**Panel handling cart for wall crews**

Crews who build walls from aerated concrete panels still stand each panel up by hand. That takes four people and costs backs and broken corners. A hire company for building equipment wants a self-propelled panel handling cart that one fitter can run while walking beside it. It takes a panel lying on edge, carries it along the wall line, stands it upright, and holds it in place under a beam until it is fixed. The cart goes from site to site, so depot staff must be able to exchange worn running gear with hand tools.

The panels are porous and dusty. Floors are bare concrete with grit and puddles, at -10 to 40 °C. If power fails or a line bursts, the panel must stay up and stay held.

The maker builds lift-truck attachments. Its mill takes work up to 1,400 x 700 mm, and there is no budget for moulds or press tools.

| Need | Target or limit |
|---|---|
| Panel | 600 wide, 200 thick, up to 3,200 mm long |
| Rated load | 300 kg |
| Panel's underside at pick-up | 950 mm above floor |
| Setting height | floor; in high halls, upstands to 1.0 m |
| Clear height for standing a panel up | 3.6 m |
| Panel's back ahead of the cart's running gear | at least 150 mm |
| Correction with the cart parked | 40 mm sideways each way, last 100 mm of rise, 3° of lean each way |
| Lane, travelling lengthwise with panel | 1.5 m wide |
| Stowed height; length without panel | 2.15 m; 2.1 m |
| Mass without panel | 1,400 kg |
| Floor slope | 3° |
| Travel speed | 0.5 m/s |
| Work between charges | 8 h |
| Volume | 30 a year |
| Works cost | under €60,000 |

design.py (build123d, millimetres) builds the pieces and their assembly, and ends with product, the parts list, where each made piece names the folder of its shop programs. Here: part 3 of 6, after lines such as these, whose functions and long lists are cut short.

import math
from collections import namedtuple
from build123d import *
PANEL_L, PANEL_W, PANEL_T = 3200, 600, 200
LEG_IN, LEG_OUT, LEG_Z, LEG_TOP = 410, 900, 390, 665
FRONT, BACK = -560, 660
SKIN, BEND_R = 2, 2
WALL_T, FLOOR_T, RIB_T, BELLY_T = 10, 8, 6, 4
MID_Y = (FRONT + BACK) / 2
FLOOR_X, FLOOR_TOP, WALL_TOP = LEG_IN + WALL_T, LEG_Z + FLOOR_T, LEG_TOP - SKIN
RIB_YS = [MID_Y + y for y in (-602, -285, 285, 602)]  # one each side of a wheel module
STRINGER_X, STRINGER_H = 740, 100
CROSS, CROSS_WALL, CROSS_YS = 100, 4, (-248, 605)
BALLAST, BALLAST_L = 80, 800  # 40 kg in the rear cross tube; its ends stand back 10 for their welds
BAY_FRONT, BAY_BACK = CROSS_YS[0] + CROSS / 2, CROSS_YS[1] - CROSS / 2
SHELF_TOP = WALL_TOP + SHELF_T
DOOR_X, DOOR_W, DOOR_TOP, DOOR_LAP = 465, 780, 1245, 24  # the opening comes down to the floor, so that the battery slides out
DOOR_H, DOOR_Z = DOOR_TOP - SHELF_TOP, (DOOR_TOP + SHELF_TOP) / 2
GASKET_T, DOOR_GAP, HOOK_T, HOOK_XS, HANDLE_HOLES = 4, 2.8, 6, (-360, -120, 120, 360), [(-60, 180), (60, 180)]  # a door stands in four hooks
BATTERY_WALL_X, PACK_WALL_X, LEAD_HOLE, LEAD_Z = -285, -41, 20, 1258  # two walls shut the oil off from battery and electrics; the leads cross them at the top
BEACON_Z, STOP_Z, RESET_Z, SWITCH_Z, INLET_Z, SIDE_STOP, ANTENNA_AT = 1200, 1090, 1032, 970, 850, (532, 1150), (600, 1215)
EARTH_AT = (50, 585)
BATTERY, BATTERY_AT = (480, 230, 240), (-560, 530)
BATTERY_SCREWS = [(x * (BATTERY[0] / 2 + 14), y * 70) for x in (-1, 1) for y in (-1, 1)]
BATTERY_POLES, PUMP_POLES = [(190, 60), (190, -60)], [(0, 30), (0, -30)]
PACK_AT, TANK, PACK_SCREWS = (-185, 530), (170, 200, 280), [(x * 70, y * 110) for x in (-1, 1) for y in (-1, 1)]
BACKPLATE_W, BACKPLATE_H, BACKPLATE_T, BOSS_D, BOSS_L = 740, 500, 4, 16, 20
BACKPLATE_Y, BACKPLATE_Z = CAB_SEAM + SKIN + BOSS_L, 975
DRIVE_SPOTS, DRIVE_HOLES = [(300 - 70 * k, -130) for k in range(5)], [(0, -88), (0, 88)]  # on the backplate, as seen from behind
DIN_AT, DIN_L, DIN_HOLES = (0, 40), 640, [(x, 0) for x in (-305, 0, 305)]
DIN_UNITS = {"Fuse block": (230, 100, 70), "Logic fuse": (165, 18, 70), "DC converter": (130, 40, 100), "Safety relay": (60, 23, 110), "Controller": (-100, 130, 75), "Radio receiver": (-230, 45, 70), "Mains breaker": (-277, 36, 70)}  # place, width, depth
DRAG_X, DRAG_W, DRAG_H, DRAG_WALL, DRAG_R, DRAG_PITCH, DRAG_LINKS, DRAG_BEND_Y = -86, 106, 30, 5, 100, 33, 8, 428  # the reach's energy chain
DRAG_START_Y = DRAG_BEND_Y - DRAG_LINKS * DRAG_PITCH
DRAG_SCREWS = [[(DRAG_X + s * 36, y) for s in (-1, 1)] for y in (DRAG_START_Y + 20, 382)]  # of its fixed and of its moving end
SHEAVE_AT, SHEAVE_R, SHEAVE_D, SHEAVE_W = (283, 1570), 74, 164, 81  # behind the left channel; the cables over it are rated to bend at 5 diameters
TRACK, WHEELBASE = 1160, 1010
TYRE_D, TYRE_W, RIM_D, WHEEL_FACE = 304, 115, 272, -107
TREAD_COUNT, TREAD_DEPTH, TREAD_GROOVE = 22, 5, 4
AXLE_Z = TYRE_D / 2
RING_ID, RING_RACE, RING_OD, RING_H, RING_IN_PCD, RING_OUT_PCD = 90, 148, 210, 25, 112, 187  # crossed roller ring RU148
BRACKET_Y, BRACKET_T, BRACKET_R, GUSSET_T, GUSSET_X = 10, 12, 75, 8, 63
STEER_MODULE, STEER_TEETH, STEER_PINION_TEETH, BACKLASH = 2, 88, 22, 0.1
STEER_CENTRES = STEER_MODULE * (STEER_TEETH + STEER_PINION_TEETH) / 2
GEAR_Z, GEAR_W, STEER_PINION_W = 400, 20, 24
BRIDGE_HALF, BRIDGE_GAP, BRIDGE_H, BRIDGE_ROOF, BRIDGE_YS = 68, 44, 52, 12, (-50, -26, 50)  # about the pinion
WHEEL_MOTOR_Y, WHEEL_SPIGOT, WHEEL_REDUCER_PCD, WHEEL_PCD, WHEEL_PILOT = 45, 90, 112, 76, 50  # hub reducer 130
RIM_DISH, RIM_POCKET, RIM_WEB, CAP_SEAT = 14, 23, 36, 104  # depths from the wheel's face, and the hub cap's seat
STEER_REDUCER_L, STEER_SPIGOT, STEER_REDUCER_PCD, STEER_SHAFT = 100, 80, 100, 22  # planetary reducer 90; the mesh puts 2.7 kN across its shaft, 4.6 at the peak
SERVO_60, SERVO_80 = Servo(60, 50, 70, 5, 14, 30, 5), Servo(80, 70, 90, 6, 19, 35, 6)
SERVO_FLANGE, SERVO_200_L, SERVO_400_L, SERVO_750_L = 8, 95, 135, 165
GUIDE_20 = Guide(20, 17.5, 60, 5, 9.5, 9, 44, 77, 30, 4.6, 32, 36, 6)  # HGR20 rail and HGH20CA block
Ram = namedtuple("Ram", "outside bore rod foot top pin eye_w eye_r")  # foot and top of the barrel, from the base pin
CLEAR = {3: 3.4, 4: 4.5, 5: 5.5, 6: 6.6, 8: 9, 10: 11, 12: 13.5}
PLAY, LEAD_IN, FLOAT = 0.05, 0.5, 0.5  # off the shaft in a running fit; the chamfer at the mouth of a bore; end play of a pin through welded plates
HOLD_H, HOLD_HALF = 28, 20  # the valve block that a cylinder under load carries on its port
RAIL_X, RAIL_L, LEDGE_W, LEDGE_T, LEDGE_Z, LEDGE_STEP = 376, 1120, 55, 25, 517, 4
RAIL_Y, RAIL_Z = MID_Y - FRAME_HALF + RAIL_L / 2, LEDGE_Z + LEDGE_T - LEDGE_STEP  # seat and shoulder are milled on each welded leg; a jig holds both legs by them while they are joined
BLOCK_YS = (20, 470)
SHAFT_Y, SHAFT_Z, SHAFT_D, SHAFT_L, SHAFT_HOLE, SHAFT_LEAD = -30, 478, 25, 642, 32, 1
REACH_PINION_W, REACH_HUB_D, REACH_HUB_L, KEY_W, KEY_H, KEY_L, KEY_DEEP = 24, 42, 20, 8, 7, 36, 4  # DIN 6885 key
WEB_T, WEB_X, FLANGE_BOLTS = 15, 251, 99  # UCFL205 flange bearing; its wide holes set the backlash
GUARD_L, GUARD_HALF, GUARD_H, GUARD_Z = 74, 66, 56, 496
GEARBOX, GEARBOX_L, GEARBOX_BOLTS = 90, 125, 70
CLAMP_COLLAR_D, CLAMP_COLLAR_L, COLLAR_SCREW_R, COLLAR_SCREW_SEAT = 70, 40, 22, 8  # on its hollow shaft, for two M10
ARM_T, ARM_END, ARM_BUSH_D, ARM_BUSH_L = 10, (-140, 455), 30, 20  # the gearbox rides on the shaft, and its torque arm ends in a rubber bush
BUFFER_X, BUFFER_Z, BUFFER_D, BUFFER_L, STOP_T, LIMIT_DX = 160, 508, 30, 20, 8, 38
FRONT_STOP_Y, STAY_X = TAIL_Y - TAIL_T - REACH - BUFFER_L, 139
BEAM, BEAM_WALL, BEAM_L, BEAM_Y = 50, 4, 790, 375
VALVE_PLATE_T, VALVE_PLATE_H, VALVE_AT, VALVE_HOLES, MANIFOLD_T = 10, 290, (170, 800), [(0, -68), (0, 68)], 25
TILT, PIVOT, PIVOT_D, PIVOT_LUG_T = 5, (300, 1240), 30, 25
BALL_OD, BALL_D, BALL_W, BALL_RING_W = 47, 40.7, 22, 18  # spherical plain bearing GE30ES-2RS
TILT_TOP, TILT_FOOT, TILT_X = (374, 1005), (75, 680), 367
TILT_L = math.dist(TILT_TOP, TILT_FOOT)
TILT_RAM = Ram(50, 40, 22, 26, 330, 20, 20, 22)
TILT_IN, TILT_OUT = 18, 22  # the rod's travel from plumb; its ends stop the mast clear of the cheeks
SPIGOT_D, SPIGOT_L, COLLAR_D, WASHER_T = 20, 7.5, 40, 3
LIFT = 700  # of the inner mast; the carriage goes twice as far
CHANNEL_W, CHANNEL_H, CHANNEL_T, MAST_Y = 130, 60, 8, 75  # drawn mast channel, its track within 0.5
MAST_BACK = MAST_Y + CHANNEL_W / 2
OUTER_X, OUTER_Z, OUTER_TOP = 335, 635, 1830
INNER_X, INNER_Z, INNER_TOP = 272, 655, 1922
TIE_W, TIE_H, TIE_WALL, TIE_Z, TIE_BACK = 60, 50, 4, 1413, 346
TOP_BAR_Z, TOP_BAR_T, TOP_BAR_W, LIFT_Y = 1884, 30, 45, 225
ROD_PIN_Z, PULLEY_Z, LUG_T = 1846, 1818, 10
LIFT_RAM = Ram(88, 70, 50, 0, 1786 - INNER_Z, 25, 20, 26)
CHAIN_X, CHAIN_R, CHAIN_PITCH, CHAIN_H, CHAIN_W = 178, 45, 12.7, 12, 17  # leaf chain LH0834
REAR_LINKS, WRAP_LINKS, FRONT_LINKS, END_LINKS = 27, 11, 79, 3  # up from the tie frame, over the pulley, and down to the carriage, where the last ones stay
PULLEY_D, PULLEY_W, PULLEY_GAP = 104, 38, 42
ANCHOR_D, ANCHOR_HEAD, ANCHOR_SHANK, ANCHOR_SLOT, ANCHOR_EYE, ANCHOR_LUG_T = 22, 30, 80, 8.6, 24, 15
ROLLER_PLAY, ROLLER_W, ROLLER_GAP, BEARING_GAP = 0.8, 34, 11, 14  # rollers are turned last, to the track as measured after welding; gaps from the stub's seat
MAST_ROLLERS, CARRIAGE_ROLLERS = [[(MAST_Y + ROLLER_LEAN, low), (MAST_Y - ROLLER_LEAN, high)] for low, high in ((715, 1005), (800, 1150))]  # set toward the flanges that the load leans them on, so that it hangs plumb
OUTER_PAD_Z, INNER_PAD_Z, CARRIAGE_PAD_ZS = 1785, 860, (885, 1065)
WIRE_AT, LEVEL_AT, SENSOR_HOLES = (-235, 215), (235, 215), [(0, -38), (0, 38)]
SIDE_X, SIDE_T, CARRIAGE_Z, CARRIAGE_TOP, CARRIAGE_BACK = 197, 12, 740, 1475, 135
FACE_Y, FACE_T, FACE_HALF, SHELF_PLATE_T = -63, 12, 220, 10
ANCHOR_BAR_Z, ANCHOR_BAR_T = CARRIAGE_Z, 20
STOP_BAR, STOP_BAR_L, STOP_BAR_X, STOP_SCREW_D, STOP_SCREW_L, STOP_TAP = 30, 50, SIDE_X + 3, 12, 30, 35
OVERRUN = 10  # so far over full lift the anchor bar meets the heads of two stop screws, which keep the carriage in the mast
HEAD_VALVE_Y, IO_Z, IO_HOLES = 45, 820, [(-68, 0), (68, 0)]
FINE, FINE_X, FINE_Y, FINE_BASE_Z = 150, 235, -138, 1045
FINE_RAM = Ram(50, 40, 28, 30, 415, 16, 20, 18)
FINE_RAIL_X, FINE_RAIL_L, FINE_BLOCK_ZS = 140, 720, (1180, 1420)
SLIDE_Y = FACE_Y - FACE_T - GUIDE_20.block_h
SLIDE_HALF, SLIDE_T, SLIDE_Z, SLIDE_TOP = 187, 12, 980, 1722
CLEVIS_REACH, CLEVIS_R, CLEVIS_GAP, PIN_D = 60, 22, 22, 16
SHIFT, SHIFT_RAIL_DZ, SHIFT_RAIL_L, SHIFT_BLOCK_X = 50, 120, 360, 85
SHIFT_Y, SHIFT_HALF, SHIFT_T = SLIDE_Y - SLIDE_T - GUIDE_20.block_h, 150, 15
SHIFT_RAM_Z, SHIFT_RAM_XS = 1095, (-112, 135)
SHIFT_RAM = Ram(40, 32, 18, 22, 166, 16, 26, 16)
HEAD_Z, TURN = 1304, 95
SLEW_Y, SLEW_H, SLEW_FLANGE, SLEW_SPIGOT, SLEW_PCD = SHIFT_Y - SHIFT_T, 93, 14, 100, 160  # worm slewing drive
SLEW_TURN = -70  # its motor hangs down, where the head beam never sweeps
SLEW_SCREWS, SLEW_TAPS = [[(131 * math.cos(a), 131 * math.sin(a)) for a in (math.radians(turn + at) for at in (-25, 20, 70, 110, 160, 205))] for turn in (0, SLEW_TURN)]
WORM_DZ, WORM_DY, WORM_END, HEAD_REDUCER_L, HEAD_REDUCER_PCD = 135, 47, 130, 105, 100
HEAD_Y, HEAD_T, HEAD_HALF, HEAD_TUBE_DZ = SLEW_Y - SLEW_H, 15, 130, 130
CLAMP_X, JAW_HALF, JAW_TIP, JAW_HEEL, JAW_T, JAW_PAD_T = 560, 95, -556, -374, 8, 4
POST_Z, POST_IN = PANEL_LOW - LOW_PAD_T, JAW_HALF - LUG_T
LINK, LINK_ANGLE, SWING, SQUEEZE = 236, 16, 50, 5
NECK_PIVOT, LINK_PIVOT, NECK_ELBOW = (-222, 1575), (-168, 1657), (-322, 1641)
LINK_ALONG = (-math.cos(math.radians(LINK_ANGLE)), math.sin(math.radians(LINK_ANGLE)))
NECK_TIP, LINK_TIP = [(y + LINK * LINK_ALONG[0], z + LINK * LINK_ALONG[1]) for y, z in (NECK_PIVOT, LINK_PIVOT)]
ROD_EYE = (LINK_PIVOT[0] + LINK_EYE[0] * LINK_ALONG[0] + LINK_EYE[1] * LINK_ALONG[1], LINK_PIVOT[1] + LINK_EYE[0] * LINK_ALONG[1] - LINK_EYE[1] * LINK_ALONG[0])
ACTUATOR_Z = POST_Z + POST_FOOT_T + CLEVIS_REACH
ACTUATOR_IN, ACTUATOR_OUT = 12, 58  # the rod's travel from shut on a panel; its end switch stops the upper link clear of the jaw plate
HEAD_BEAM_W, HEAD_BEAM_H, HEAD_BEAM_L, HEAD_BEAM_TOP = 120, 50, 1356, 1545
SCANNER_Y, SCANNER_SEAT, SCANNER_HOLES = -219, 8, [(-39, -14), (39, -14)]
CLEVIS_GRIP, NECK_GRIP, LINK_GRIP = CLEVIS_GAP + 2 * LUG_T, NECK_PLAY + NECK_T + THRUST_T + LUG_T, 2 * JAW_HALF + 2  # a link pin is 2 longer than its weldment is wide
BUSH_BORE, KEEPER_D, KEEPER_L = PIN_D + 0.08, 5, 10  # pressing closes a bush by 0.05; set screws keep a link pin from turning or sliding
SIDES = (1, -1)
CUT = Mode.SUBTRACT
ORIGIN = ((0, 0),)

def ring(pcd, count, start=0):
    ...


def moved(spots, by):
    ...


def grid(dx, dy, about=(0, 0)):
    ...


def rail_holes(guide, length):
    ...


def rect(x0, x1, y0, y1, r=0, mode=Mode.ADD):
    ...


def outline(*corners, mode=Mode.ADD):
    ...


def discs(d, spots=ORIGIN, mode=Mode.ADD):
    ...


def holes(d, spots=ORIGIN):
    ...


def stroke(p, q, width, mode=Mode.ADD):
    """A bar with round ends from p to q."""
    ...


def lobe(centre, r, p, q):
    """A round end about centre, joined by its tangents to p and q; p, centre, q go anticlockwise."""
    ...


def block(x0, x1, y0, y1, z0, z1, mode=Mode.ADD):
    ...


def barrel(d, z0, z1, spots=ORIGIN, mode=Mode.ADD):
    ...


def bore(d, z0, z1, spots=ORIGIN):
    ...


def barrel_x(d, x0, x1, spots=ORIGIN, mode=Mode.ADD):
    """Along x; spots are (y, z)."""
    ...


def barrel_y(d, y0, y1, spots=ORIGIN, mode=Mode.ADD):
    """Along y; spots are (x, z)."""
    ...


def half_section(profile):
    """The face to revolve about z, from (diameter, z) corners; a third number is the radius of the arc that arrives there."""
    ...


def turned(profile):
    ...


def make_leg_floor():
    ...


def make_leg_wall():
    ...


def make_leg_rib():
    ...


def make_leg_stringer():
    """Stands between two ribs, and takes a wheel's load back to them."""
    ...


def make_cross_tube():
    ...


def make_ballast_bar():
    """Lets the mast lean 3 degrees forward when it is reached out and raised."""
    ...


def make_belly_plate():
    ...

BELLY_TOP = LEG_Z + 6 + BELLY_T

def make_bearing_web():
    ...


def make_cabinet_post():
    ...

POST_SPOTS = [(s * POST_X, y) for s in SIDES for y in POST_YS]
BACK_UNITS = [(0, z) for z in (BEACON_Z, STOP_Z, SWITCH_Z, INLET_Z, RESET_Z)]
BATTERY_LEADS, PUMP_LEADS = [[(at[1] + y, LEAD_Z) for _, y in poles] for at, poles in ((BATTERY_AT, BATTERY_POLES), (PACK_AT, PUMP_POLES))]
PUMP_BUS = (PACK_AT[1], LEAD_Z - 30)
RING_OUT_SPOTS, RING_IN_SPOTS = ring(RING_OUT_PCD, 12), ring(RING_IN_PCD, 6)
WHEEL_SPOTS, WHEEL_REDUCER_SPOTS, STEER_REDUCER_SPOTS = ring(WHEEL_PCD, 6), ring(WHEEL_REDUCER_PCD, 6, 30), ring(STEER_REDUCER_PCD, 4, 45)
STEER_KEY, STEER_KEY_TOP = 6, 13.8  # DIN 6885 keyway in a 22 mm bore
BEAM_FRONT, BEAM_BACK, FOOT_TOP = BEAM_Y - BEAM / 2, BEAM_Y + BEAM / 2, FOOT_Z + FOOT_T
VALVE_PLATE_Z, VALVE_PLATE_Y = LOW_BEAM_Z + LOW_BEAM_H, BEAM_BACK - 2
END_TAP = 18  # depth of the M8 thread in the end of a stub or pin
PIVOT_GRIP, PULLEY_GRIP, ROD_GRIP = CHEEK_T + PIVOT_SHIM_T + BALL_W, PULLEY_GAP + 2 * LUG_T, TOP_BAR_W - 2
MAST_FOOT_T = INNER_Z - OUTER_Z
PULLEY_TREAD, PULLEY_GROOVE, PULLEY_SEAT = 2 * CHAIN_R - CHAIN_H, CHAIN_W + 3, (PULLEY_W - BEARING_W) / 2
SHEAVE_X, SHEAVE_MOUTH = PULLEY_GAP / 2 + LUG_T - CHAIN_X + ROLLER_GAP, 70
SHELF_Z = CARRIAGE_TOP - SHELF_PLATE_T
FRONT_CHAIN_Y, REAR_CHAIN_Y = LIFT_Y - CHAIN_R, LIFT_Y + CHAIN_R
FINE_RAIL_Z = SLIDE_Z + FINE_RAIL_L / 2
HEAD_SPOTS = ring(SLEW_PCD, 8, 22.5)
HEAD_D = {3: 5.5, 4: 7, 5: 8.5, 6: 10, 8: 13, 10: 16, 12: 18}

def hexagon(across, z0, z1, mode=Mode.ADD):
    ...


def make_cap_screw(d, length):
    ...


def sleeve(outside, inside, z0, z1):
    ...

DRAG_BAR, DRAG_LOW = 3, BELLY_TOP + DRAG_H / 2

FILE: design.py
def make_energy_chain():
    """From its fixed end on the belly plate, round its bend."""
    x0, x1, middle = DRAG_X - DRAG_W / 2, DRAG_X + DRAG_W / 2, (DRAG_BEND_Y, DRAG_LOW + DRAG_R)
    links = [Pos(0, DRAG_START_Y + (k + 0.5) * DRAG_PITCH, DRAG_LOW) for k in range(DRAG_LINKS)] + [Pos(0, *middle) * Rot(a, 0, 0) * Pos(0, 0, -DRAG_R) for a in range(9, 180, 18)]
    with BuildPart() as piece:
        for x in (x0, x1 - DRAG_WALL):
            with BuildSketch(Plane.YZ.offset(x)):
                discs(2 * DRAG_R + DRAG_H, [middle])
                holes(2 * DRAG_R - DRAG_H, [middle])
                rect(0, DRAG_BEND_Y, 0, 1000, mode=CUT)
                rect(DRAG_START_Y, DRAG_BEND_Y, BELLY_TOP, BELLY_TOP + DRAG_H)
                holes(8, [(link.position.Y, link.position.Z) for link in links])
            extrude(amount=DRAG_WALL)
        with Locations(*[link * Pos(DRAG_X, 0, s * (DRAG_H - DRAG_BAR - 1) / 2) for link in links[1:] for s in SIDES]):  # cross bars
            Box(DRAG_W - DRAG_WALL, 14, DRAG_BAR - 1)
        block(x0, x1, DRAG_START_Y, DRAG_START_Y + DRAG_PITCH, BELLY_TOP, BELLY_TOP + DRAG_BAR)
        bore(CLEAR[6], BELLY_TOP, BELLY_TOP + DRAG_BAR, DRAG_SCREWS[0])
    return piece.part


def make_energy_chain_end():
    x0, x1, z = DRAG_X - DRAG_W / 2, DRAG_X + DRAG_W / 2, BELLY_TOP + 2 * DRAG_R
    with BuildPart() as piece:
        block(x0, x1, BEAM_BACK, DRAG_BEND_Y, z, z + DRAG_H)
        block(x0 + DRAG_WALL, x1 - DRAG_WALL, BEAM_BACK, DRAG_BEND_Y, z, z + DRAG_H, CUT)
        block(x0, x1, BEAM_Y - 3, DRAG_BEND_Y, z, z + DRAG_BAR)
        bore(CLEAR[6], z, z + DRAG_BAR, DRAG_SCREWS[1])
    return piece.part


def make_clinch_nut():
    return turned([(6, -0.9), (8.7, -0.9), (8.7, 0), (11, 0), (11, 4), (6, 4)])


def open_ring(outside, inside, mouth, t):
    with BuildPart() as piece:
        with BuildSketch():
            discs(outside)
            holes(inside)
            rect(0, outside, -mouth / 2, mouth / 2, mode=CUT)
        extrude(amount=t)
    return piece.part


def make_key():
    with BuildPart() as piece:
        with BuildSketch():
            SlotOverall(KEY_L, KEY_W)
        extrude(amount=KEY_H)
    return piece.part


def make_tyre():
    """The rubber of a press-on solid tyre, with a block tread; it is vulcanised to its band."""
    r, pitch = TYRE_D / 2, math.pi * (TYRE_D - TREAD_DEPTH) / TREAD_COUNT
    with BuildSketch(Plane.YZ.offset(r - TREAD_DEPTH)) as grooves:
        rows = [TYRE_W * k / 4 for k in (1, 2, 3)]
        for k, z in enumerate(rows):
            zig = 6 if k % 2 else -6
            for s in SIDES:
                stroke((0, z + zig), (s * pitch / 2, z - zig), TREAD_GROOVE)
        stroke((0, 0), (0, rows[0] - 6), TREAD_GROOVE)
        stroke((pitch / 2, rows[0] + 6), (pitch / 2, rows[1] - 6), TREAD_GROOVE)
        stroke((0, rows[1] + 6), (0, rows[2] - 6), TREAD_GROOVE)
        stroke((pitch / 2, rows[2] + 6), (pitch / 2, TYRE_W), TREAD_GROOVE)
    with BuildPart() as cutter:
        extrude(grooves.sketch, 2 * TREAD_DEPTH)
    with BuildPart() as piece:
        revolve(half_section([(RIM_D, 0), (TYRE_D - 14, 0), (TYRE_D, 7, -7), (TYRE_D, TYRE_W - 7), (TYRE_D - 14, TYRE_W, -7), (RIM_D, TYRE_W)]), Axis.Z)
        for start in (0, 360 / TREAD_COUNT):
            with PolarLocations(0, TREAD_COUNT // 2, start + 4):
                add(cutter.part, mode=CUT)
    return piece.part


def make_slewing_outer():
    with BuildPart() as piece:
        revolve(half_section([(RING_RACE, 0), (RING_OD, 0), (RING_OD, RING_H), (RING_RACE, RING_H), (RING_RACE, 18), (RING_RACE + 11, RING_H / 2), (RING_RACE, 7)]), Axis.Z)
        bore(CLEAR[8], 0, RING_H, RING_OUT_SPOTS)
        bore(14, 0, 9, RING_OUT_SPOTS)
    return piece.part


def make_slewing_inner():
    race = RING_RACE - 0.1
    with BuildPart() as piece:
        revolve(half_section([(RING_ID, 0), (race, 0), (race, 7), (race + 11, RING_H / 2), (race, 18), (race, RING_H), (RING_ID, RING_H)]), Axis.Z)
        bore(CLEAR[8], 0, RING_H, ring(RING_IN_PCD, 12))
    return piece.part


def servo_spots(servo):
    return ring(servo.circle, 4, 45)


def servo_plug(servo, length):
    return (0, servo.frame / 2 + 14, 22 - length)


def make_servo_case(servo, length):
    """The flange's face is z = 0; brake and encoder lie in the tail."""
    with BuildPart() as piece:
        with BuildSketch():
            RectangleRounded(servo.frame, servo.frame, 4)
            holes(CLEAR[servo.screw], servo_spots(servo))
        extrude(amount=-SERVO_FLANGE)
        with BuildSketch():
            RegularPolygon(servo.frame / 2, 8, major_radius=False, rotation=22.5)
        extrude(amount=-length)
        barrel(servo.spigot, 0, 3)
        _, y, z = servo_plug(servo, length)
        block(-12, 12, 0, y, z - 14, z + 14)
        bore(0.6 * servo.frame, 45 - length, -15)
        bore(servo.shaft + 0.1, 30 - length, 3)
    return piece.part


def make_servo_rotor(servo, length):
    with BuildPart() as piece:
        barrel(servo.shaft, 31 - length, servo.out)
        barrel(0.6 * servo.frame - 1, 45.1 - length, -15.1)
        block(-servo.key / 2, servo.key / 2, 0, servo.shaft / 2 + 2, 8, servo.out - 2)  # its key
    return piece.part


def make_reducer_input(servo, end):
    """Keyed hub and sun wheel; all parts of a reducer have the motor's face at z = 0."""
    with BuildPart() as piece:
        barrel(servo.shaft + 10, 6, servo.out + 4)
        barrel(12, servo.out, end)
        bore(servo.shaft, 6, servo.out + 1)
        block(-servo.key / 2, servo.key / 2, 0, servo.shaft / 2 + 2.3, 6, servo.out + 1, CUT)
    return piece.part


def motor_seat(servo, end):
    """Hollows a reducer's housing for the motor's spigot, screws and shaft."""
    bore(servo.spigot + PLAY, 0, 4)
    bore(servo.shaft + 6, 0, 6)
    bore(servo.shaft + 10.1, 5.9, servo.out + 4.1)
    bore(13, 0, end + 1)
    bore(servo.screw, 0, 14, servo_spots(servo))


SUN_END = 45


def make_steering_reducer():
    with BuildPart() as piece:
        block(-30, 30, -30, 30, 0, 25)
        barrel(80, 25, STEER_REDUCER_L - 10)
        block(-45, 45, -45, 45, STEER_REDUCER_L - 10, STEER_REDUCER_L)
        barrel(STEER_SPIGOT - PLAY, STEER_REDUCER_L, STEER_REDUCER_L + 3)
        motor_seat(SERVO_60, SUN_END)
        bore(62, SUN_END, 70)
        bore(30.1, 70, STEER_REDUCER_L + 3)
        bore(CLEAR[6], STEER_REDUCER_L - 10, STEER_REDUCER_L, STEER_REDUCER_SPOTS)
    return piece.part


STEER_MOTOR_Z = LEG_Z + BRIDGE_H + STEER_REDUCER_L
STEER_SHOULDER, STEER_SHAFT_END = STEER_MOTOR_Z - GEAR_Z - STEER_PINION_W, STEER_MOTOR_Z - GEAR_Z - 0.5


def make_steering_output():
    with BuildPart() as piece:
        barrel(61, SUN_END + 0.1, 69.9)
        barrel(30, 69, STEER_SHOULDER)
        barrel(STEER_SHAFT, STEER_SHOULDER, STEER_SHAFT_END)
        block(-STEER_KEY / 2, STEER_KEY / 2, 0.3 - STEER_KEY_TOP, 0, STEER_SHOULDER + 2, STEER_SHAFT_END - 2)  # its key
        bore(6, STEER_SHAFT_END - 16, STEER_SHAFT_END)
    return piece.part


HUB_SEAT, HUB_FACE = WHEEL_MOTOR_Y - BRACKET_Y, WHEEL_MOTOR_Y - WHEEL_FACE - RIM_WEB


def make_wheel_reducer():
    with BuildPart() as piece:
        block(-30, 30, -30, 30, 0, HUB_SEAT - BRACKET_T)
        barrel(WHEEL_SPIGOT - PLAY, HUB_SEAT - BRACKET_T, HUB_SEAT)
        barrel(130, HUB_SEAT, HUB_FACE - 11)
        motor_seat(SERVO_60, SUN_END + 10)
        bore(108, SUN_END + 10, 85)
        bore(100.1, 85, HUB_FACE)
        bore(8, HUB_SEAT, HUB_SEAT + 16, WHEEL_REDUCER_SPOTS)
    return piece.part


def make_wheel_output():
    with BuildPart() as piece:
        barrel(107, SUN_END + 10.1, 84.9)
        barrel(100, 84, HUB_FACE)
        barrel(WHEEL_PILOT - PLAY, HUB_FACE, HUB_FACE + 6)
        bore(8, HUB_FACE - 16, HUB_FACE, WHEEL_SPOTS)
    return piece.part


GEARBOX_TAPS = grid(GEARBOX_BOLTS, GEARBOX_BOLTS, (0, GEARBOX_L))
GEARBOX_SUN, COLLAR_FACE = GEARBOX_L - 35.1, -GEARBOX / 2 - 2
COLLAR_END, COLLAR_SCREWS = COLLAR_FACE - CLAMP_COLLAR_L, [(COLLAR_FACE - k * CLAMP_COLLAR_L / 4, GEARBOX_L + COLLAR_SCREW_R) for k in (1, 3)]


def make_reach_gearbox():
    half = GEARBOX / 2
    with BuildPart() as piece:
        block(-30, 30, -30, 30, 0, 25)
        barrel(80, 25, GEARBOX_L - half)
        block(-half, half, -half, half, GEARBOX_L - half, GEARBOX_L + half)
        motor_seat(SERVO_60, GEARBOX_SUN + 2)
        barrel_x(72, -20, 20, [(0, GEARBOX_L)], CUT)
        barrel_x(45.1, -half, half, [(0, GEARBOX_L)], CUT)
        barrel_x(8, half - 16, half, GEARBOX_TAPS, CUT)
    return piece.part


def make_reach_output():
    """Hollow shaft with its bevel wheel and clamping collar."""
    at = [(0, GEARBOX_L)]
    with BuildPart() as piece:
        barrel_x(45, COLLAR_END, GEARBOX / 2 - 1, at)
        barrel_x(70, -19.9, 19.9, at)
        barrel_x(CLAMP_COLLAR_D, COLLAR_END, COLLAR_FACE, at)
        barrel_x(SHAFT_D, COLLAR_END, GEARBOX / 2, at, CUT)
        block(COLLAR_END, COLLAR_FACE, -1, 1, GEARBOX_L, GEARBOX_L + 40, CUT)
        block(COLLAR_FACE, COLLAR_FACE + 1, -1, 40, GEARBOX_L - 40, GEARBOX_L + 40, CUT)  # a cross slit frees the half that the screws draw down
        for d, y0, y1 in ((17, COLLAR_SCREW_SEAT, 40), (CLEAR[10], 0, COLLAR_SCREW_SEAT), (10, -40, 0)):
            barrel_y(d, y0, y1, COLLAR_SCREWS, CUT)
    return piece.part


HEAD_REDUCER_SPOTS = ring(HEAD_REDUCER_PCD, 4, 45)


def make_head_reducer():
    with BuildPart() as piece:
        block(-40, 40, -40, 40, 0, 28)
        barrel(80, 28, HEAD_REDUCER_L - 10)
        block(-44, 44, -44, 44, HEAD_REDUCER_L - 10, HEAD_REDUCER_L)
        barrel(60 - PLAY, HEAD_REDUCER_L, HEAD_REDUCER_L + 3)
        motor_seat(SERVO_80, SUN_END + 5)
        bore(60, SUN_END + 5, 85)
        bore(20.1, 85, HEAD_REDUCER_L + 3)
        bore(CLEAR[6], HEAD_REDUCER_L - 10, HEAD_REDUCER_L, HEAD_REDUCER_SPOTS)
    return piece.part


def make_head_output():
    with BuildPart() as piece:
        barrel(59, SUN_END + 5.1, 84.9)
        barrel(20, 84, HEAD_REDUCER_L + 40)
        block(-3, 3, 0, 12.5, HEAD_REDUCER_L + 8, HEAD_REDUCER_L + 38)  # its key
    return piece.part


WORM_AXIS = (-WORM_DZ, WORM_DY)
SLEW_MOTOR_TAPS = moved(HEAD_REDUCER_SPOTS, WORM_AXIS)


def make_slew_housing():
    with BuildPart() as piece:
        barrel(290, 0, SLEW_FLANGE)
        barrel(240, 0, SLEW_H - 13)
        barrel(SLEW_SPIGOT - PLAY, -4, 0)
        barrel_x(80, -50, WORM_END - 14, [WORM_AXIS])
        barrel_x(56, -85, -50, [WORM_AXIS])
        block(WORM_END - 14, WORM_END, -WORM_DZ - 44, -WORM_DZ + 44, WORM_DY - 44, WORM_DY + 44)
        bore(80, -4, SLEW_H)
        bore(222, 20, 70)
        bore(200.1, 70, SLEW_H)
        barrel_x(48.1, -45, 100, [WORM_AXIS], CUT)
        barrel_x(36.1, -78, -45, [WORM_AXIS], CUT)
        barrel_x(36.1, 100, WORM_END, [WORM_AXIS], CUT)
        barrel_x(60, WORM_END - 4, WORM_END, [WORM_AXIS], CUT)
        barrel_x(6, WORM_END - 13, WORM_END, SLEW_MOTOR_TAPS, CUT)
        bore(CLEAR[10], 0, SLEW_FLANGE, SLEW_SCREWS)
    return piece.part


def make_slew_ring():
    with BuildPart() as piece:
        barrel(221, 20.1, 69.9)
        barrel(200, 69, SLEW_H)
        barrel(SLEW_SPIGOT - PLAY, SLEW_H, SLEW_H + 6)
        bore(80, 20, SLEW_H + 6)
        bore(12, SLEW_H - 24, SLEW_H, HEAD_SPOTS)
    return piece.part


def make_slew_worm():
    with BuildPart() as piece:
        barrel_x(48, -44.9, 99.9, [WORM_AXIS])
        barrel_x(36, -77, WORM_END - 6, [WORM_AXIS])
        barrel_x(20, WORM_END - 42, WORM_END, [WORM_AXIS], CUT)
        block(WORM_END - 42, WORM_END, -WORM_DZ - 12.8, -WORM_DZ, WORM_DY - 3, WORM_DY + 3, CUT)
    return piece.part


def rail_section(guide, grown=0):
    w, h = guide.w / 2 + grown, guide.h
    side = [(w, 0), (w, 0.25 * h), (w - 3, 0.4 * h), (w - 3, 0.55 * h), (w, 0.7 * h), (w, h - 2 + grown), (w - 2, h + grown)]
    with BuildSketch(Plane.YZ) as section:
        outline(*side, *[(-y, z) for y, z in side[::-1]])
    return section.sketch


def make_rail(guide, length):
    """Along x, standing on z = 0."""
    spots = [(x, 0) for x in rail_holes(guide, length)]
    with BuildPart() as piece:
        extrude(rail_section(guide), length / 2, both=True)
        bore(CLEAR[guide.screw], 0, guide.h, spots)
        bore(guide.sink, guide.seat, guide.h, spots)
    return piece.part


def make_runner_block(guide):
    with BuildPart() as piece:
        block(12 - guide.block_l / 2, guide.block_l / 2 - 12, -guide.block_w / 2, guide.block_w / 2, guide.under, guide.block_h)
        block(-guide.block_l / 2, guide.block_l / 2, 1 - guide.block_w / 2, guide.block_w / 2 - 1, guide.under, guide.block_h - 2)  # end caps and scrapers
        extrude(rail_section(guide, PLAY), guide.block_l, both=True, mode=CUT)
        bore(guide.screw, guide.block_h - guide.tap, guide.block_h, grid(guide.along, guide.across))
    return piece.part


INSERT_OD, INSERT_SCREW_Z = 52, 31


def make_flange_housing():
    with BuildPart() as piece:
        with BuildSketch():
            for s in SIDES:
                lobe((s * FLANGE_BOLTS / 2, 0), 15.5, (s * 12, -s * 32), (s * 12, s * 32))
            discs(68)
            holes(16, [(s * FLANGE_BOLTS / 2, 0) for s in SIDES])
        extrude(amount=13)
        barrel(68, 0, 27)
        bore(40, 0, 27)
        bore(INSERT_OD, 8, 24)
    return piece.part


def make_flange_insert():
    with BuildPart() as piece:
        revolve(half_section([(SHAFT_D, 2), (34, 2), (34, 8.05), (INSERT_OD - 0.1, 8.05), (INSERT_OD - 0.1, 23.95), (34, 23.95), (34, 36), (SHAFT_D, 36)]), Axis.Z)
        barrel_x(6, 0, 17, [(0, INSERT_SCREW_Z)], CUT)
    return piece.part


def make_grommet(length, width, t):
    """Lines an opening in a plate whose face is z = 0."""
    with BuildPart() as piece:
        for grown, amount in ((0, -t), (3, 2)):
            with BuildSketch():
                RectangleRounded(length + 2 * grown, width + 2 * grown, 10 + grown)
                RectangleRounded(length - 4, width - 4, 8, mode=CUT)
            extrude(amount=amount)
    return piece.part


def make_buffer():
    return turned([(0, -STOP_T), (8, -STOP_T), (8, 0), (BUFFER_D, 0), (BUFFER_D, BUFFER_L - 3), (BUFFER_D - 6, BUFFER_L, -3), (0, BUFFER_L)])


LIMIT_TAIL, LIMIT_NOSE = 32, BUFFER_L - 5  # it trips 3 before the buffer is met, which gives 2.4 at the drive's peak


def make_limit_switch():
    return sleeve(12, 0, -LIMIT_TAIL, LIMIT_NOSE)


PORT_H = 14


def ram_ports(ram):
    return [(0, ram.outside / 2 + PORT_H, z) for z in (ram.foot + 30, ram.top - 18)]


def ram_eye(ram, z, way, neck=12):
    barrel_x(2 * ram.eye_r, -ram.eye_w / 2, ram.eye_w / 2, [(0, z)])
    block(-ram.eye_w / 2, ram.eye_w / 2, -0.7 * ram.eye_r, 0.7 * ram.eye_r, z, z + way * (ram.eye_r + neck))
    barrel_x(ram.pin, -ram.eye_w, ram.eye_w, [(0, z)], CUT)


def make_ram_barrel(ram, length, back, out):
    """Along z from the base pin, which lies along x; the rod can go back and out by so much."""
    with BuildPart() as piece:
        barrel(ram.outside, ram.foot, ram.top)
        if ram.foot:
            ram_eye(ram, 0, 1)
        else:
            barrel(SPIGOT_D - 0.2, -MAST_FOOT_T + 1, 0)
            bore(8, -MAST_FOOT_T + 1, END_TAP - MAST_FOOT_T + 1)
        barrel_y(18, 0, ram.outside / 2 + PORT_H, [(0, z) for _, _, z in ram_ports(ram)[: 2 if ram.foot else 1]])  # G3/8 ports; that over a single-acting piston has a breather
        bore(ram.bore, ram.top - 18 - out - 18 - back, ram.top - 18)
        bore(ram.rod + 0.1, ram.top - 18, ram.top)
    return piece.part


def holding_valve(ram, at):
    """A steel block on the barrel, with its cartridge; no hose lies between it and the oil that bears the load."""
    block(-HOLD_HALF, HOLD_HALF, ram.bore / 2 + 1, ram.outside / 2 + HOLD_H, at - 30, at + 30)
    barrel_x(18, -HOLD_HALF - 6, HOLD_HALF + 6, [(ram.outside / 2 + HOLD_H / 2, at)])


def hose_ports(ram, at):
    return [(0, ram.outside / 2 + HOLD_H, at + s * 12) for s in (-1, 1)]


def make_ram_rod(ram, length, back, out, neck=12):
    piston = ram.top - 18 - out
    with BuildPart() as piece:
        barrel(ram.bore - 0.1, piston - 18, piston)
        barrel(ram.rod, piston, length - ram.eye_r - neck + 6)
        ram_eye(ram, length, -1, neck)
    return piece.part


TILT_CYLINDER = (TILT_RAM, TILT_L, TILT_IN, TILT_OUT)
LIFT_CYLINDER = (LIFT_RAM, ROD_PIN_Z - INNER_Z, 0, LIFT)
FINE_CYLINDER = (FINE_RAM, SLIDE_TOP - CLEVIS_REACH - FINE_BASE_Z, FINE, FINE)
SHIFT_CYLINDER = (SHIFT_RAM, SHIFT_RAM_XS[1] - SHIFT_RAM_XS[0], SHIFT, SHIFT)
TILT_VALVE, LIFT_VALVE, FINE_VALVE = 160, 38, 84  # along each barrel
PRESSURE_TAP, FINE_SOCKET, GAUGE_Y, GAUGE_SOCKET = (0, LIFT_RAM.outside / 2 + HOLD_H / 2), (0, FINE_RAM.outside / 2 + HOLD_H + 4, FINE_VALVE - 24), -28, SHIFT_RAM.foot + 20
ACTUATOR_RAM = Ram(46, 38, 30, 28, 410, PIN_D, 20, 17)
ACTUATOR_MOTOR = (52, 0, 250)


def make_tilt_barrel():
    with BuildPart() as piece:
        add(make_ram_barrel(*TILT_CYLINDER))
        holding_valve(TILT_RAM, TILT_VALVE)
        barrel(10, *[z for _, _, z in ram_ports(TILT_RAM)], [(0, TILT_RAM.outside / 2 + 7)])  # welded steel pipes to both ends
    return piece.part


def make_lift_barrel():
    with BuildPart() as piece:
        add(make_ram_barrel(*LIFT_CYLINDER))
        holding_valve(LIFT_RAM, LIFT_VALVE)
        bore(12, LIFT_VALVE + 16, LIFT_VALVE + 30, [PRESSURE_TAP])
    return piece.part

def make_fine_barrel():
    with BuildPart() as piece:
        add(make_ram_barrel(*FINE_CYLINDER))
        holding_valve(FINE_RAM, FINE_VALVE)
        barrel_y(10, FINE_SOCKET[1] - 4, FINE_SOCKET[1], [FINE_SOCKET[::2]])  # of the transducer that lies in the rod
    return piece.part


def make_shift_barrel():
    with BuildPart() as piece:
        add(make_ram_barrel(*SHIFT_CYLINDER))
        barrel(18, SHIFT_RAM.foot + 6, SHIFT_RAM.top, [(0, GAUGE_Y)])  # the transducer, clamped alongside
        barrel_x(10, -14, 0, [(GAUGE_Y, GAUGE_SOCKET)])
        bore(5.1, GAUGE_SOCKET + 6, SHIFT_RAM.top, [(0, GAUGE_Y)])
    return piece.part


def make_shift_rod():
    arm = SHIFT_CYLINDER[1] - 26
    with BuildPart() as piece:
        add(make_ram_rod(*SHIFT_CYLINDER))
        block(-6, 6, GAUGE_Y - 6, 0, arm, arm + 5)
        barrel(5, SHIFT_RAM.top - SHIFT - 8, arm, [(0, GAUGE_Y)])
    return piece.part


def make_actuator_case():
    ram = ACTUATOR_RAM
    with BuildPart() as piece:
        block(-26, 80, -27, 27, ram.foot, 100)  # gearbox and spring pack
        barrel(ram.outside, 100, ram.top)
        barrel(52, 100, ACTUATOR_MOTOR[2], [ACTUATOR_MOTOR[:2]])
        ram_eye(ram, 0, 1)
        bore(ram.bore, ram.top - 18 - ACTUATOR_OUT - 18 - ACTUATOR_IN, ram.top - 18)
        bore(ram.rod + 0.1, ram.top - 18, ram.top)
    return piece.part


def make_actuator_rod():
    return make_ram_rod(ACTUATOR_RAM, ROD_EYE[1] - ACTUATOR_Z, ACTUATOR_IN, ACTUATOR_OUT, 30)


# A chain's links are drawn on the body that they stay with: behind the pulley, over it, and in the carriage's anchor.
# The 700 between them, which changes sides as the mast rises, is one of the cables
PITCH_ANGLE, HANGING_LINKS = 2 * math.asin(CHAIN_PITCH / 2 / CHAIN_R), FRONT_LINKS - END_LINKS - math.ceil(LIFT / CHAIN_PITCH)
WRAP_PINS = [(CHAIN_R * math.cos(k * PITCH_ANGLE), CHAIN_R * math.sin(k * PITCH_ANGLE)) for k in range(WRAP_LINKS)] + [(-CHAIN_R, -k * CHAIN_PITCH) for k in range(HANGING_LINKS + 1)]


def chain_links(pins, outer_first=False):
    """Inner and outer links in turn, from pin to pin in (y, z)."""
    with BuildPart() as piece:
        for outer, x0, x1 in ((False, -4, 4), (True, 4, CHAIN_W / 2), (True, -CHAIN_W / 2, -4)):
            with BuildSketch(Plane.YZ.offset(x0)):
                for k in range(outer != outer_first, len(pins) - 1, 2):
                    stroke(pins[k], pins[k + 1], CHAIN_H - 4)
                    discs(CHAIN_H - 0.1 - 0.5 * outer, pins[k : k + 2])
            extrude(amount=x1 - x0)
    return piece.part


def make_chain_run(links):
    """From the pin of its anchor, at z = 0."""
    with BuildPart() as piece:
        add(chain_links([(0, k * CHAIN_PITCH) for k in range(links + 1)]))
        barrel_x(CHAIN_PIN_D, -CHAIN_W, CHAIN_W, mode=CUT)
    return piece.part


def make_chain_wrap():
    """About the pulley's axis."""
    return chain_links(WRAP_PINS, True)


CHAIN_ANCHOR = [(0, -ANCHOR_SHANK), (9.5, -ANCHOR_SHANK), (12, 1.25 - ANCHOR_SHANK), (12, 0), (ANCHOR_D - 2, 0), (ANCHOR_D, 1), (ANCHOR_D, ANCHOR_HEAD), (0, ANCHOR_HEAD)]
ANCHOR_SLOT_DEEP, CHAIN_PIN_D, CHAIN_GROOVE = 14, 5, ANCHOR_D + 0.5
CHAIN_PIN = [(0, -1.5), (8, -1.5), (8, 0), (CHAIN_PIN_D, 0), (CHAIN_PIN_D, CHAIN_GROOVE), (4, CHAIN_GROOVE), (4, CHAIN_GROOVE + 0.75), (CHAIN_PIN_D, CHAIN_GROOVE + 0.75), (CHAIN_PIN_D, 25), (0, 25)]


def make_chain_anchor():
    with BuildPart() as piece:
        revolve(half_section(CHAIN_ANCHOR), Axis.Z)
        block(-ANCHOR_SLOT / 2, ANCHOR_SLOT / 2, -ANCHOR_D, ANCHOR_D, ANCHOR_HEAD - ANCHOR_SLOT_DEEP, ANCHOR_HEAD, CUT)
        barrel_x(CHAIN_PIN_D, -ANCHOR_D, ANCHOR_D, [(0, ANCHOR_EYE)], CUT)
    return piece.part


def make_valve_block():
    """Manifold with two proportional valves and their pressure limits."""
    with BuildPart() as piece:
        block(-45, 45, -78, 78, 0, MANIFOLD_T)
        for y in (-30, 30):
            block(-35, 35, y - 22, y + 22, MANIFOLD_T, 56)
            barrel_x(28, -85, 85, [(y, 42)])
        bore(CLEAR[8], 0, MANIFOLD_T, VALVE_HOLES)
    return piece.part


def footed_box(w, h, d, spots, screw=4, foot=3):
    """A unit on a foot plate that reaches out to its screws."""
    with BuildPart() as piece:
        reach = [max(size / 2, max(abs(p[k]) for p in spots) + 1.75 * screw) for k, size in enumerate((w, h))]
        block(-reach[0], reach[0], -reach[1], reach[1], 0, foot)
        with BuildSketch():
            RectangleRounded(w, h, 3)
        extrude(amount=d)
        bore(CLEAR[screw], 0, foot, spots)
    return piece.part


DRIVE_SIZE, DRIVE_SOCKET_U = (56, 160, 110), 6


def make_servo_drive():
    with BuildPart() as piece:
        add(footed_box(*DRIVE_SIZE, DRIVE_HOLES))
        for z in range(12, 100, 12):  # cooling fins
            block(-DRIVE_SIZE[0] / 2, 10 - DRIVE_SIZE[0] / 2, -80, 80, z, z + 7, CUT)
        for y in (-55, -20, 20, 55):  # keyed sockets: two motors, CAN and supply
            block(DRIVE_SOCKET_U - 14, DRIVE_SOCKET_U + 14, y - 12, y + 12, DRIVE_SIZE[2], DRIVE_SIZE[2] + 10)
    return piece.part


def studded_box(w, h, d, spots, studs):
    with BuildPart() as piece:
        add(footed_box(w, h, d, spots))
        barrel(8, d, d + 14, studs)
    return piece.part


def make_din_rail():
    """Top-hat rail 35 x 7.5, EN 60715."""
    with BuildPart() as piece:
        with BuildSketch(Plane.YZ):
            side = [(13.5, 0), (13.5, 6.5), (17.5, 6.5), (17.5, 7.5), (12.5, 7.5), (12.5, 1)]
            outline(*side, *[(-y, z) for y, z in side[::-1]])
        extrude(amount=DIN_L / 2, both=True)
        bore(CLEAR[4], 0, 1, DIN_HOLES)
    return piece.part


def make_din_unit(w, d):
    with BuildPart() as piece:
        block(-w / 2, w / 2, -48, 48, 3, d - 20)
        block(-w / 2, w / 2, -24, 24, 3, d)
        block(-w, w, -17.5, 17.5, 6.5, 7.5, CUT)
        block(-w, w, -16.5, 16.5, 3, 6.5, CUT)
    return piece.part


def make_battery():
    with BuildPart() as piece:
        add(footed_box(*BATTERY, BATTERY_SCREWS, 8, 4))
        barrel(20, BATTERY[2], BATTERY[2] + 16, BATTERY_POLES)
    return piece.part


PACK_H = TANK[2] + 245


def make_power_pack():
    """Stands on its tank; pump manifold, and motor with its controller, above."""
    with BuildPart() as piece:
        add(footed_box(*TANK, PACK_SCREWS, 8, 4))
        block(-60, 60, -60, 60, TANK[2], TANK[2] + 60)
        barrel(114, TANK[2] + 60, PACK_H)
        barrel(30, TANK[2], TANK[2] + 20, [(-50, 80)])  # filler and breather
        barrel(8, PACK_H, PACK_H + 12, PUMP_POLES)
    return piece.part


FITTING_TAIL = 50


def make_panel_fitting(head_d, head_h):
    """The head stands on z = 0; its neck is threaded M22."""
    with BuildPart() as piece:
        barrel(22, -FITTING_TAIL, 0)
        barrel(30, 0, 8)
        barrel(head_d, 8, head_h)
        fillet(piece.edges().sort_by(Axis.Z)[-1], 5)
    return piece.part


def make_fitting_nut():
    with BuildPart() as piece:
        hexagon(28, 0, 6)
        bore(22, 0, 6)
    return piece.part


def make_scanner():
    with BuildPart() as piece:
        revolve(half_section([(0, 0), (90, 0), (90, 16), (84, 20), (70, 20), (70, 36), (75, 38), (75, 66), (69, 69, -3), (0, 69)]), Axis.Z)
        block(-60, -30, 4, 30, 2, 18)  # its terminal housing
        bore(CLEAR[4], 0, SCANNER_SEAT, SCANNER_HOLES)
        bore(8.4, SCANNER_SEAT, 21, SCANNER_HOLES)
    return piece.part


def make_wall_panel():
    with BuildPart() as piece:
        Box(PANEL_L, PANEL_T, PANEL_W)
    return piece.part


# ---------------------------------------------------------------- Places
X, Y, Z = Vector(1, 0, 0), Vector(0, 1, 0), Vector(0, 0, 1)
OVER = Rot(0, 180, 0)


def aim(at, z, x=None):
    return Plane(origin=at, x_dir=x, z_dir=z).location


def side(x, t, s):
    """For a plate drawn in (y, z) whose right-hand copy lies from x to x + t."""
    return Plane.YZ.offset(x if s > 0 else -x - t).location


def across(y):
    """For a plate drawn in (x, z) whose back is at y."""
    return Plane.XZ.offset(-y).location


def handed(s):
    return Rot(0, 0, 0 if s > 0 else 180)


def on(places, spots=ORIGIN, z=0, over=False):
    """Places on each of the given ones, at these spots and that height; over: upside down."""
    return [place * Pos(x, y, z) * (OVER if over else Pos()) for place in places for x, y in spots]


MODULES = [Pos(s * TRACK / 2, MID_Y + e * WHEELBASE / 2) * handed(-e) for e in (-1, 1) for s in SIDES]
PINION_TURN = -90 - 180 / STEER_PINION_TEETH  # puts a gap round the gear's tooth
STEER_MOTORS = on(MODULES, [(0, STEER_CENTRES)], STEER_MOTOR_Z, True)
STEER_PINIONS = [at * Rot(0, 0, PINION_TURN) for at in on(MODULES, [(0, STEER_CENTRES)], GEAR_Z)]
WHEEL_MOTORS = [at * aim((0, WHEEL_MOTOR_Y, AXLE_Z), -Y, X) for at in MODULES]
WHEELS = [at * aim((0, WHEEL_FACE, AXLE_Z), Y, X) for at in MODULES]
HUB_CAPS = on(WHEELS, z=RIM_DISH, over=True)
REACH_RAILS = [Pos(s * RAIL_X, RAIL_Y, RAIL_Z) * Rot(0, 0, 90) for s in SIDES]
REACH_BLOCKS = [Pos(s * RAIL_X, y, RAIL_Z) * Rot(0, 0, 90) for s in SIDES for y in BLOCK_YS]
REACH_MOTOR = [aim((0, SHAFT_Y + GEARBOX_L, SHAFT_Z), -Y, X)]
TORQUE_ARM = [side(GEARBOX / 2, ARM_T, 1)]
ARM_BUSH = on(TORQUE_ARM, [ARM_END], (ARM_T - ARM_BUSH_L) / 2)
REACH_PINIONS = [aim((s * SHAFT_L / 2, SHAFT_Y, SHAFT_Z), -s * X, Z) for s in SIDES]
FLANGES = [aim((s * WEB_X, SHAFT_Y, SHAFT_Z), -s * X, Y) for s in SIDES]
STOP_FACES = ((FRONT_STOP_Y, 1), (BAY_BACK - STOP_T, -1))
LIMITS = [aim((BUFFER_X + LIMIT_DX, y, BUFFER_Z), way * Y) for y, way in STOP_FACES]
GUARDS = [aim((s * (WEB_X + WEB_T), SHAFT_Y, GUARD_Z), -Z, s * X) for s in SIDES]
OPENINGS = [aim((s * DOOR_X, BACK, DOOR_Z), Y, -X) for s in SIDES]
DOORS = on(OPENINGS, z=DOOR_GAP)
WALL_HOLES = [aim((BATTERY_WALL_X, *at), -X) for at in BATTERY_LEADS] + [aim((PACK_WALL_X + SKIN, *at), X) for at in BATTERY_LEADS + PUMP_LEADS + [PUMP_BUS]]
BACKPLATE = aim((DOOR_X, BACKPLATE_Y, BACKPLATE_Z), Y, -X)
FITTINGS = [aim((x, BACK, z), Y) for x, z in BACK_UNITS] + [aim((LEG_OUT, *at), X) for at in (SIDE_STOP, ANTENNA_AT)]
TILT_WAY = Vector(0, TILT_FOOT[0] - TILT_TOP[0], TILT_FOOT[1] - TILT_TOP[1]).normalized()
TILT_RAMS = [aim((s * TILT_X, *TILT_TOP), TILT_WAY, -X) for s in SIDES]
TILT_STUBS = [aim((s * OUTER_X, *at), s * X, s * Y) for at in (TILT_TOP, TILT_FOOT) for s in SIDES]
PIVOTS = [aim((s * OUTER_X, *PIVOT), -s * X) for s in SIDES]
PIVOT_BALLS = on(PIVOTS, z=PIVOT_GRIP - BALL_W / 2)
STUBS = [aim((s * x, *at), s * X) for x, spots in ((INNER_X, MAST_ROLLERS), (SIDE_X + SIDE_T, CARRIAGE_ROLLERS)) for s in SIDES for at in spots]
SHEAVE_STUB = [aim((SHEAVE_X - ROLLER_GAP, *SHEAVE_AT), X)]
MAST_PADS = [aim((s * (OUTER_X - CHANNEL_T), MAST_Y, OUTER_PAD_Z), -s * X, Y) for s in SIDES] + [aim((s * INNER_X, MAST_Y, INNER_PAD_Z), s * X, Y) for s in SIDES]
CARRIAGE_PADS = [aim((s * (SIDE_X + SIDE_T), MAST_Y, z), s * X, Y) for s in SIDES for z in CARRIAGE_PAD_ZS]
CARRIAGE_STOP_Z = ANCHOR_BAR_Z + ANCHOR_BAR_T + LIFT + OVERRUN + HEAD_D[STOP_SCREW_D] / 2
CARRIAGE_STOPS = [aim((s * (STOP_BAR_X + STOP_BAR_L), MAST_BACK + STOP_BAR / 2, CARRIAGE_STOP_Z), -s * X, Y) for s in SIDES]
LIFT_FOOT = [aim((0, LIFT_Y, INNER_Z), Z, -Y)]
ROD_PINS = [aim((0, LIFT_Y - ROD_GRIP / 2, ROD_PIN_Z), Y)]
PULLEY_PINS = [aim((s * (CHAIN_X - PULLEY_GRIP / 2), LIFT_Y, PULLEY_Z), s * X) for s in SIDES]
PULLEYS = on(PULLEY_PINS, z=(PULLEY_GRIP - PULLEY_W) / 2)
PULLEY_LUGS = [Pos(e * CHAIN_X, LIFT_Y, PULLEY_Z) * side(PULLEY_GAP / 2, LUG_T, s) for e in SIDES for s in (e, -e)]
BEARINGS = on(STUBS, z=BEARING_GAP) + on(PULLEYS, z=PULLEY_SEAT) + on(SHEAVE_STUB, z=BEARING_GAP)
ANCHOR_LUG_Z = TIE_Z - ANCHOR_LUG_T
ANCHORS = [Pos(s * CHAIN_X, y, PULLEY_Z - links * CHAIN_PITCH - ANCHOR_EYE) for y, links in ((REAR_CHAIN_Y, REAR_LINKS), (FRONT_CHAIN_Y, FRONT_LINKS)) for s in SIDES]
ANCHOR_SEATS = ((REAR_CHAIN_Y, ANCHOR_LUG_Z, ANCHOR_LUG_T), (FRONT_CHAIN_Y, ANCHOR_BAR_Z, ANCHOR_BAR_T))
VALVES = [Pos(VALVE_AT[0], 0, VALVE_AT[1]) * across(VALVE_PLATE_Y - VALVE_PLATE_T), Pos(0, HEAD_VALVE_Y, SHELF_Z) * OVER]
FOOT_SENSORS = [Pos(*at, INNER_Z) for at in (WIRE_AT, LEVEL_AT)]
PRESSURE_SENSOR = on(LIFT_FOOT, [PRESSURE_TAP], LIFT_VALVE + 30)
IO_BOX = [aim((0, FACE_Y, IO_Z), Y, -X)]
FINE_RAILS = [aim((s * FINE_RAIL_X, SLIDE_Y, FINE_RAIL_Z), Y, Z) for s in SIDES]
FINE_BLOCKS = [aim((s * FINE_RAIL_X, SLIDE_Y, z), Y, Z) for s in SIDES for z in FINE_BLOCK_ZS]
FINE_RAMS = [aim((s * FINE_X, FINE_Y, FINE_BASE_Z), Z, X) for s in SIDES]
FINE_TOP_Z = SLIDE_TOP - CLEVIS_REACH
SHIFT_RAILS = [aim((0, SLIDE_Y - SLIDE_T, HEAD_Z + s * SHIFT_RAIL_DZ), -Y, X) for s in SIDES]
SHIFT_RAMS = [aim((SHIFT_RAM_XS[0], SHIFT_Y + GUIDE_20.block_h / 2, SHIFT_RAM_Z), X, -Y)]
SHIFT_PLATE, SLEW_RING, HEAD_PLATE = [Pos(0, 0, HEAD_Z) * across(y) for y in (SHIFT_Y, SLEW_Y, HEAD_Y)]
SLEW = SLEW_RING * Rot(0, 0, SLEW_TURN)
HEAD_MOTOR = [SLEW * aim((WORM_END + HEAD_REDUCER_L, *WORM_AXIS), -X, -Z)]
REACH_CASE, HEAD_CASE = [at * Rot(0, 0, -90) for at in REACH_MOTOR + HEAD_MOTOR]  # turned to give their plugs room
CLAMPS = [Pos(s * CLAMP_X, 0, 0) for s in SIDES]
LINKS = [at * aim((0, *LINK_PIVOT), -X, (0, *LINK_ALONG)) for at in CLAMPS]
SLEEVES = on(LINKS, [(0, 0), (LINK, 0)])
ACTUATORS = [Pos(s * CLAMP_X, ROD_EYE[0], ACTUATOR_Z) * handed(-s) for s in SIDES]
CLEVIS_PINS = [aim((s * (FINE_X + CLEVIS_GRIP / 2), FINE_Y, z), -s * X) for z in (FINE_BASE_Z, FINE_TOP_Z) for s in SIDES] + [aim((SHIFT_RAM_XS[0], SLIDE_Y, SHIFT_RAM_Z), -Y)] + [
    aim((s * (CLAMP_X + CLEVIS_GRIP / 2), *at), -s * X) for at in ((ROD_EYE[0], ACTUATOR_Z), ROD_EYE) for s in SIDES]
LINK_PINS = [at * aim((-JAW_HALF, *pin), X) for at in CLAMPS for pin in (LINK_PIVOT, LINK_TIP)]
KEEPERS = [at * Pos(s * (POST_IN + LUG_T / 2), y, z + (PIN_D - PLAY) / 2 + KEEPER_L) for at in CLAMPS for y, z in (LINK_PIVOT, LINK_TIP) for s in SIDES]
NECK_PINS = [at * aim((s * (POST_IN + NECK_GRIP), *pin), -s * X) for at in CLAMPS for pin in (NECK_PIVOT, NECK_TIP) for s in SIDES]
CHAIN_PINS = [at * aim((-ANCHOR_D / 2, 0, ANCHOR_EYE), X, Y) for at in ANCHORS]
SCANNER, EARTH = Pos(0, SCANNER_Y, HEAD_BEAM_TOP), Pos(*EARTH_AT, SHELF_TOP)

placed = {}


def copies(name, shape, places):
    """The copies of one piece, noted under its name for the lists of the product."""
    placed[name] = [place * shape for place in places]
    return placed[name]


def on_backplate(at):
    return on([BACKPLATE], [at], BACKPLATE_T)


def din_unit(name):
    u, w, d = DIN_UNITS[name]
    return make_din_unit(w, d), on_backplate((u, DIN_AT[1]))


if __name__ == "__main__":
    screw = {(d, length): make_cap_screw(d, length) for d, lengths in {3: (6,), 4: (6, 8, 12), 5: (12, 14, 16, 18, 20), 6: (10, 16, 20, 35, 65), 8: (12, 16, 20, 25, 30, 35, 80), 10: (25, 35), 12: (30, 35)}.items() for length in lengths}
    rail_spots = lambda guide, length: [(x, 0) for x in rail_holes(guide, length)]
    block_spots = lambda guide: grid(guide.along, guide.across)
    DRIVES = [at for spot in DRIVE_SPOTS for at in on_backplate(spot)]
    assembly = Compound(children=[
        *copies("Belly plate", make_belly_plate(), [Pos(0, 0, BELLY_TOP - BELLY_T)]),  # Belly plate
        *copies("Cross tube", make_cross_tube(), [aim((0, y, LEG_Z + CROSS / 2), X, Y) for y in CROSS_YS]),  # Cross tube
        *copies("Ballast bar", make_ballast_bar(), [aim((0, CROSS_YS[1], LEG_Z + CROSS_WALL + BALLAST / 2), X, Y)]),  # Ballast bar
        *copies("Leg wall", make_leg_wall(), [side(LEG_IN, WALL_T, s) for s in SIDES]),  # Leg wall
        *copies("Leg floor", make_leg_floor(), [Pos(s * FLOOR_X, MID_Y, LEG_Z) * handed(s) for s in SIDES]),  # Leg floor
        *copies("Leg rib", make_leg_rib(), [Pos(0, y) * handed(s) * across(RIB_T / 2) for s in SIDES for y in RIB_YS]),  # Leg rib
        *copies("Leg stringer", make_leg_stringer(), [Pos(0, y, FLOOR_TOP) * side(STRINGER_X, RIB_T, s) for s in SIDES for y in RIB_YS[::2]]),  # Leg stringer
        *copies("Cabinet post", make_cabinet_post(), on([Pos()], POST_SPOTS, FLOOR_TOP)),  # Cabinet post
        *copies("Bearing web", make_bearing_web(), [side(WEB_X, WEB_T, s) for s in SIDES]),  # Bearing web
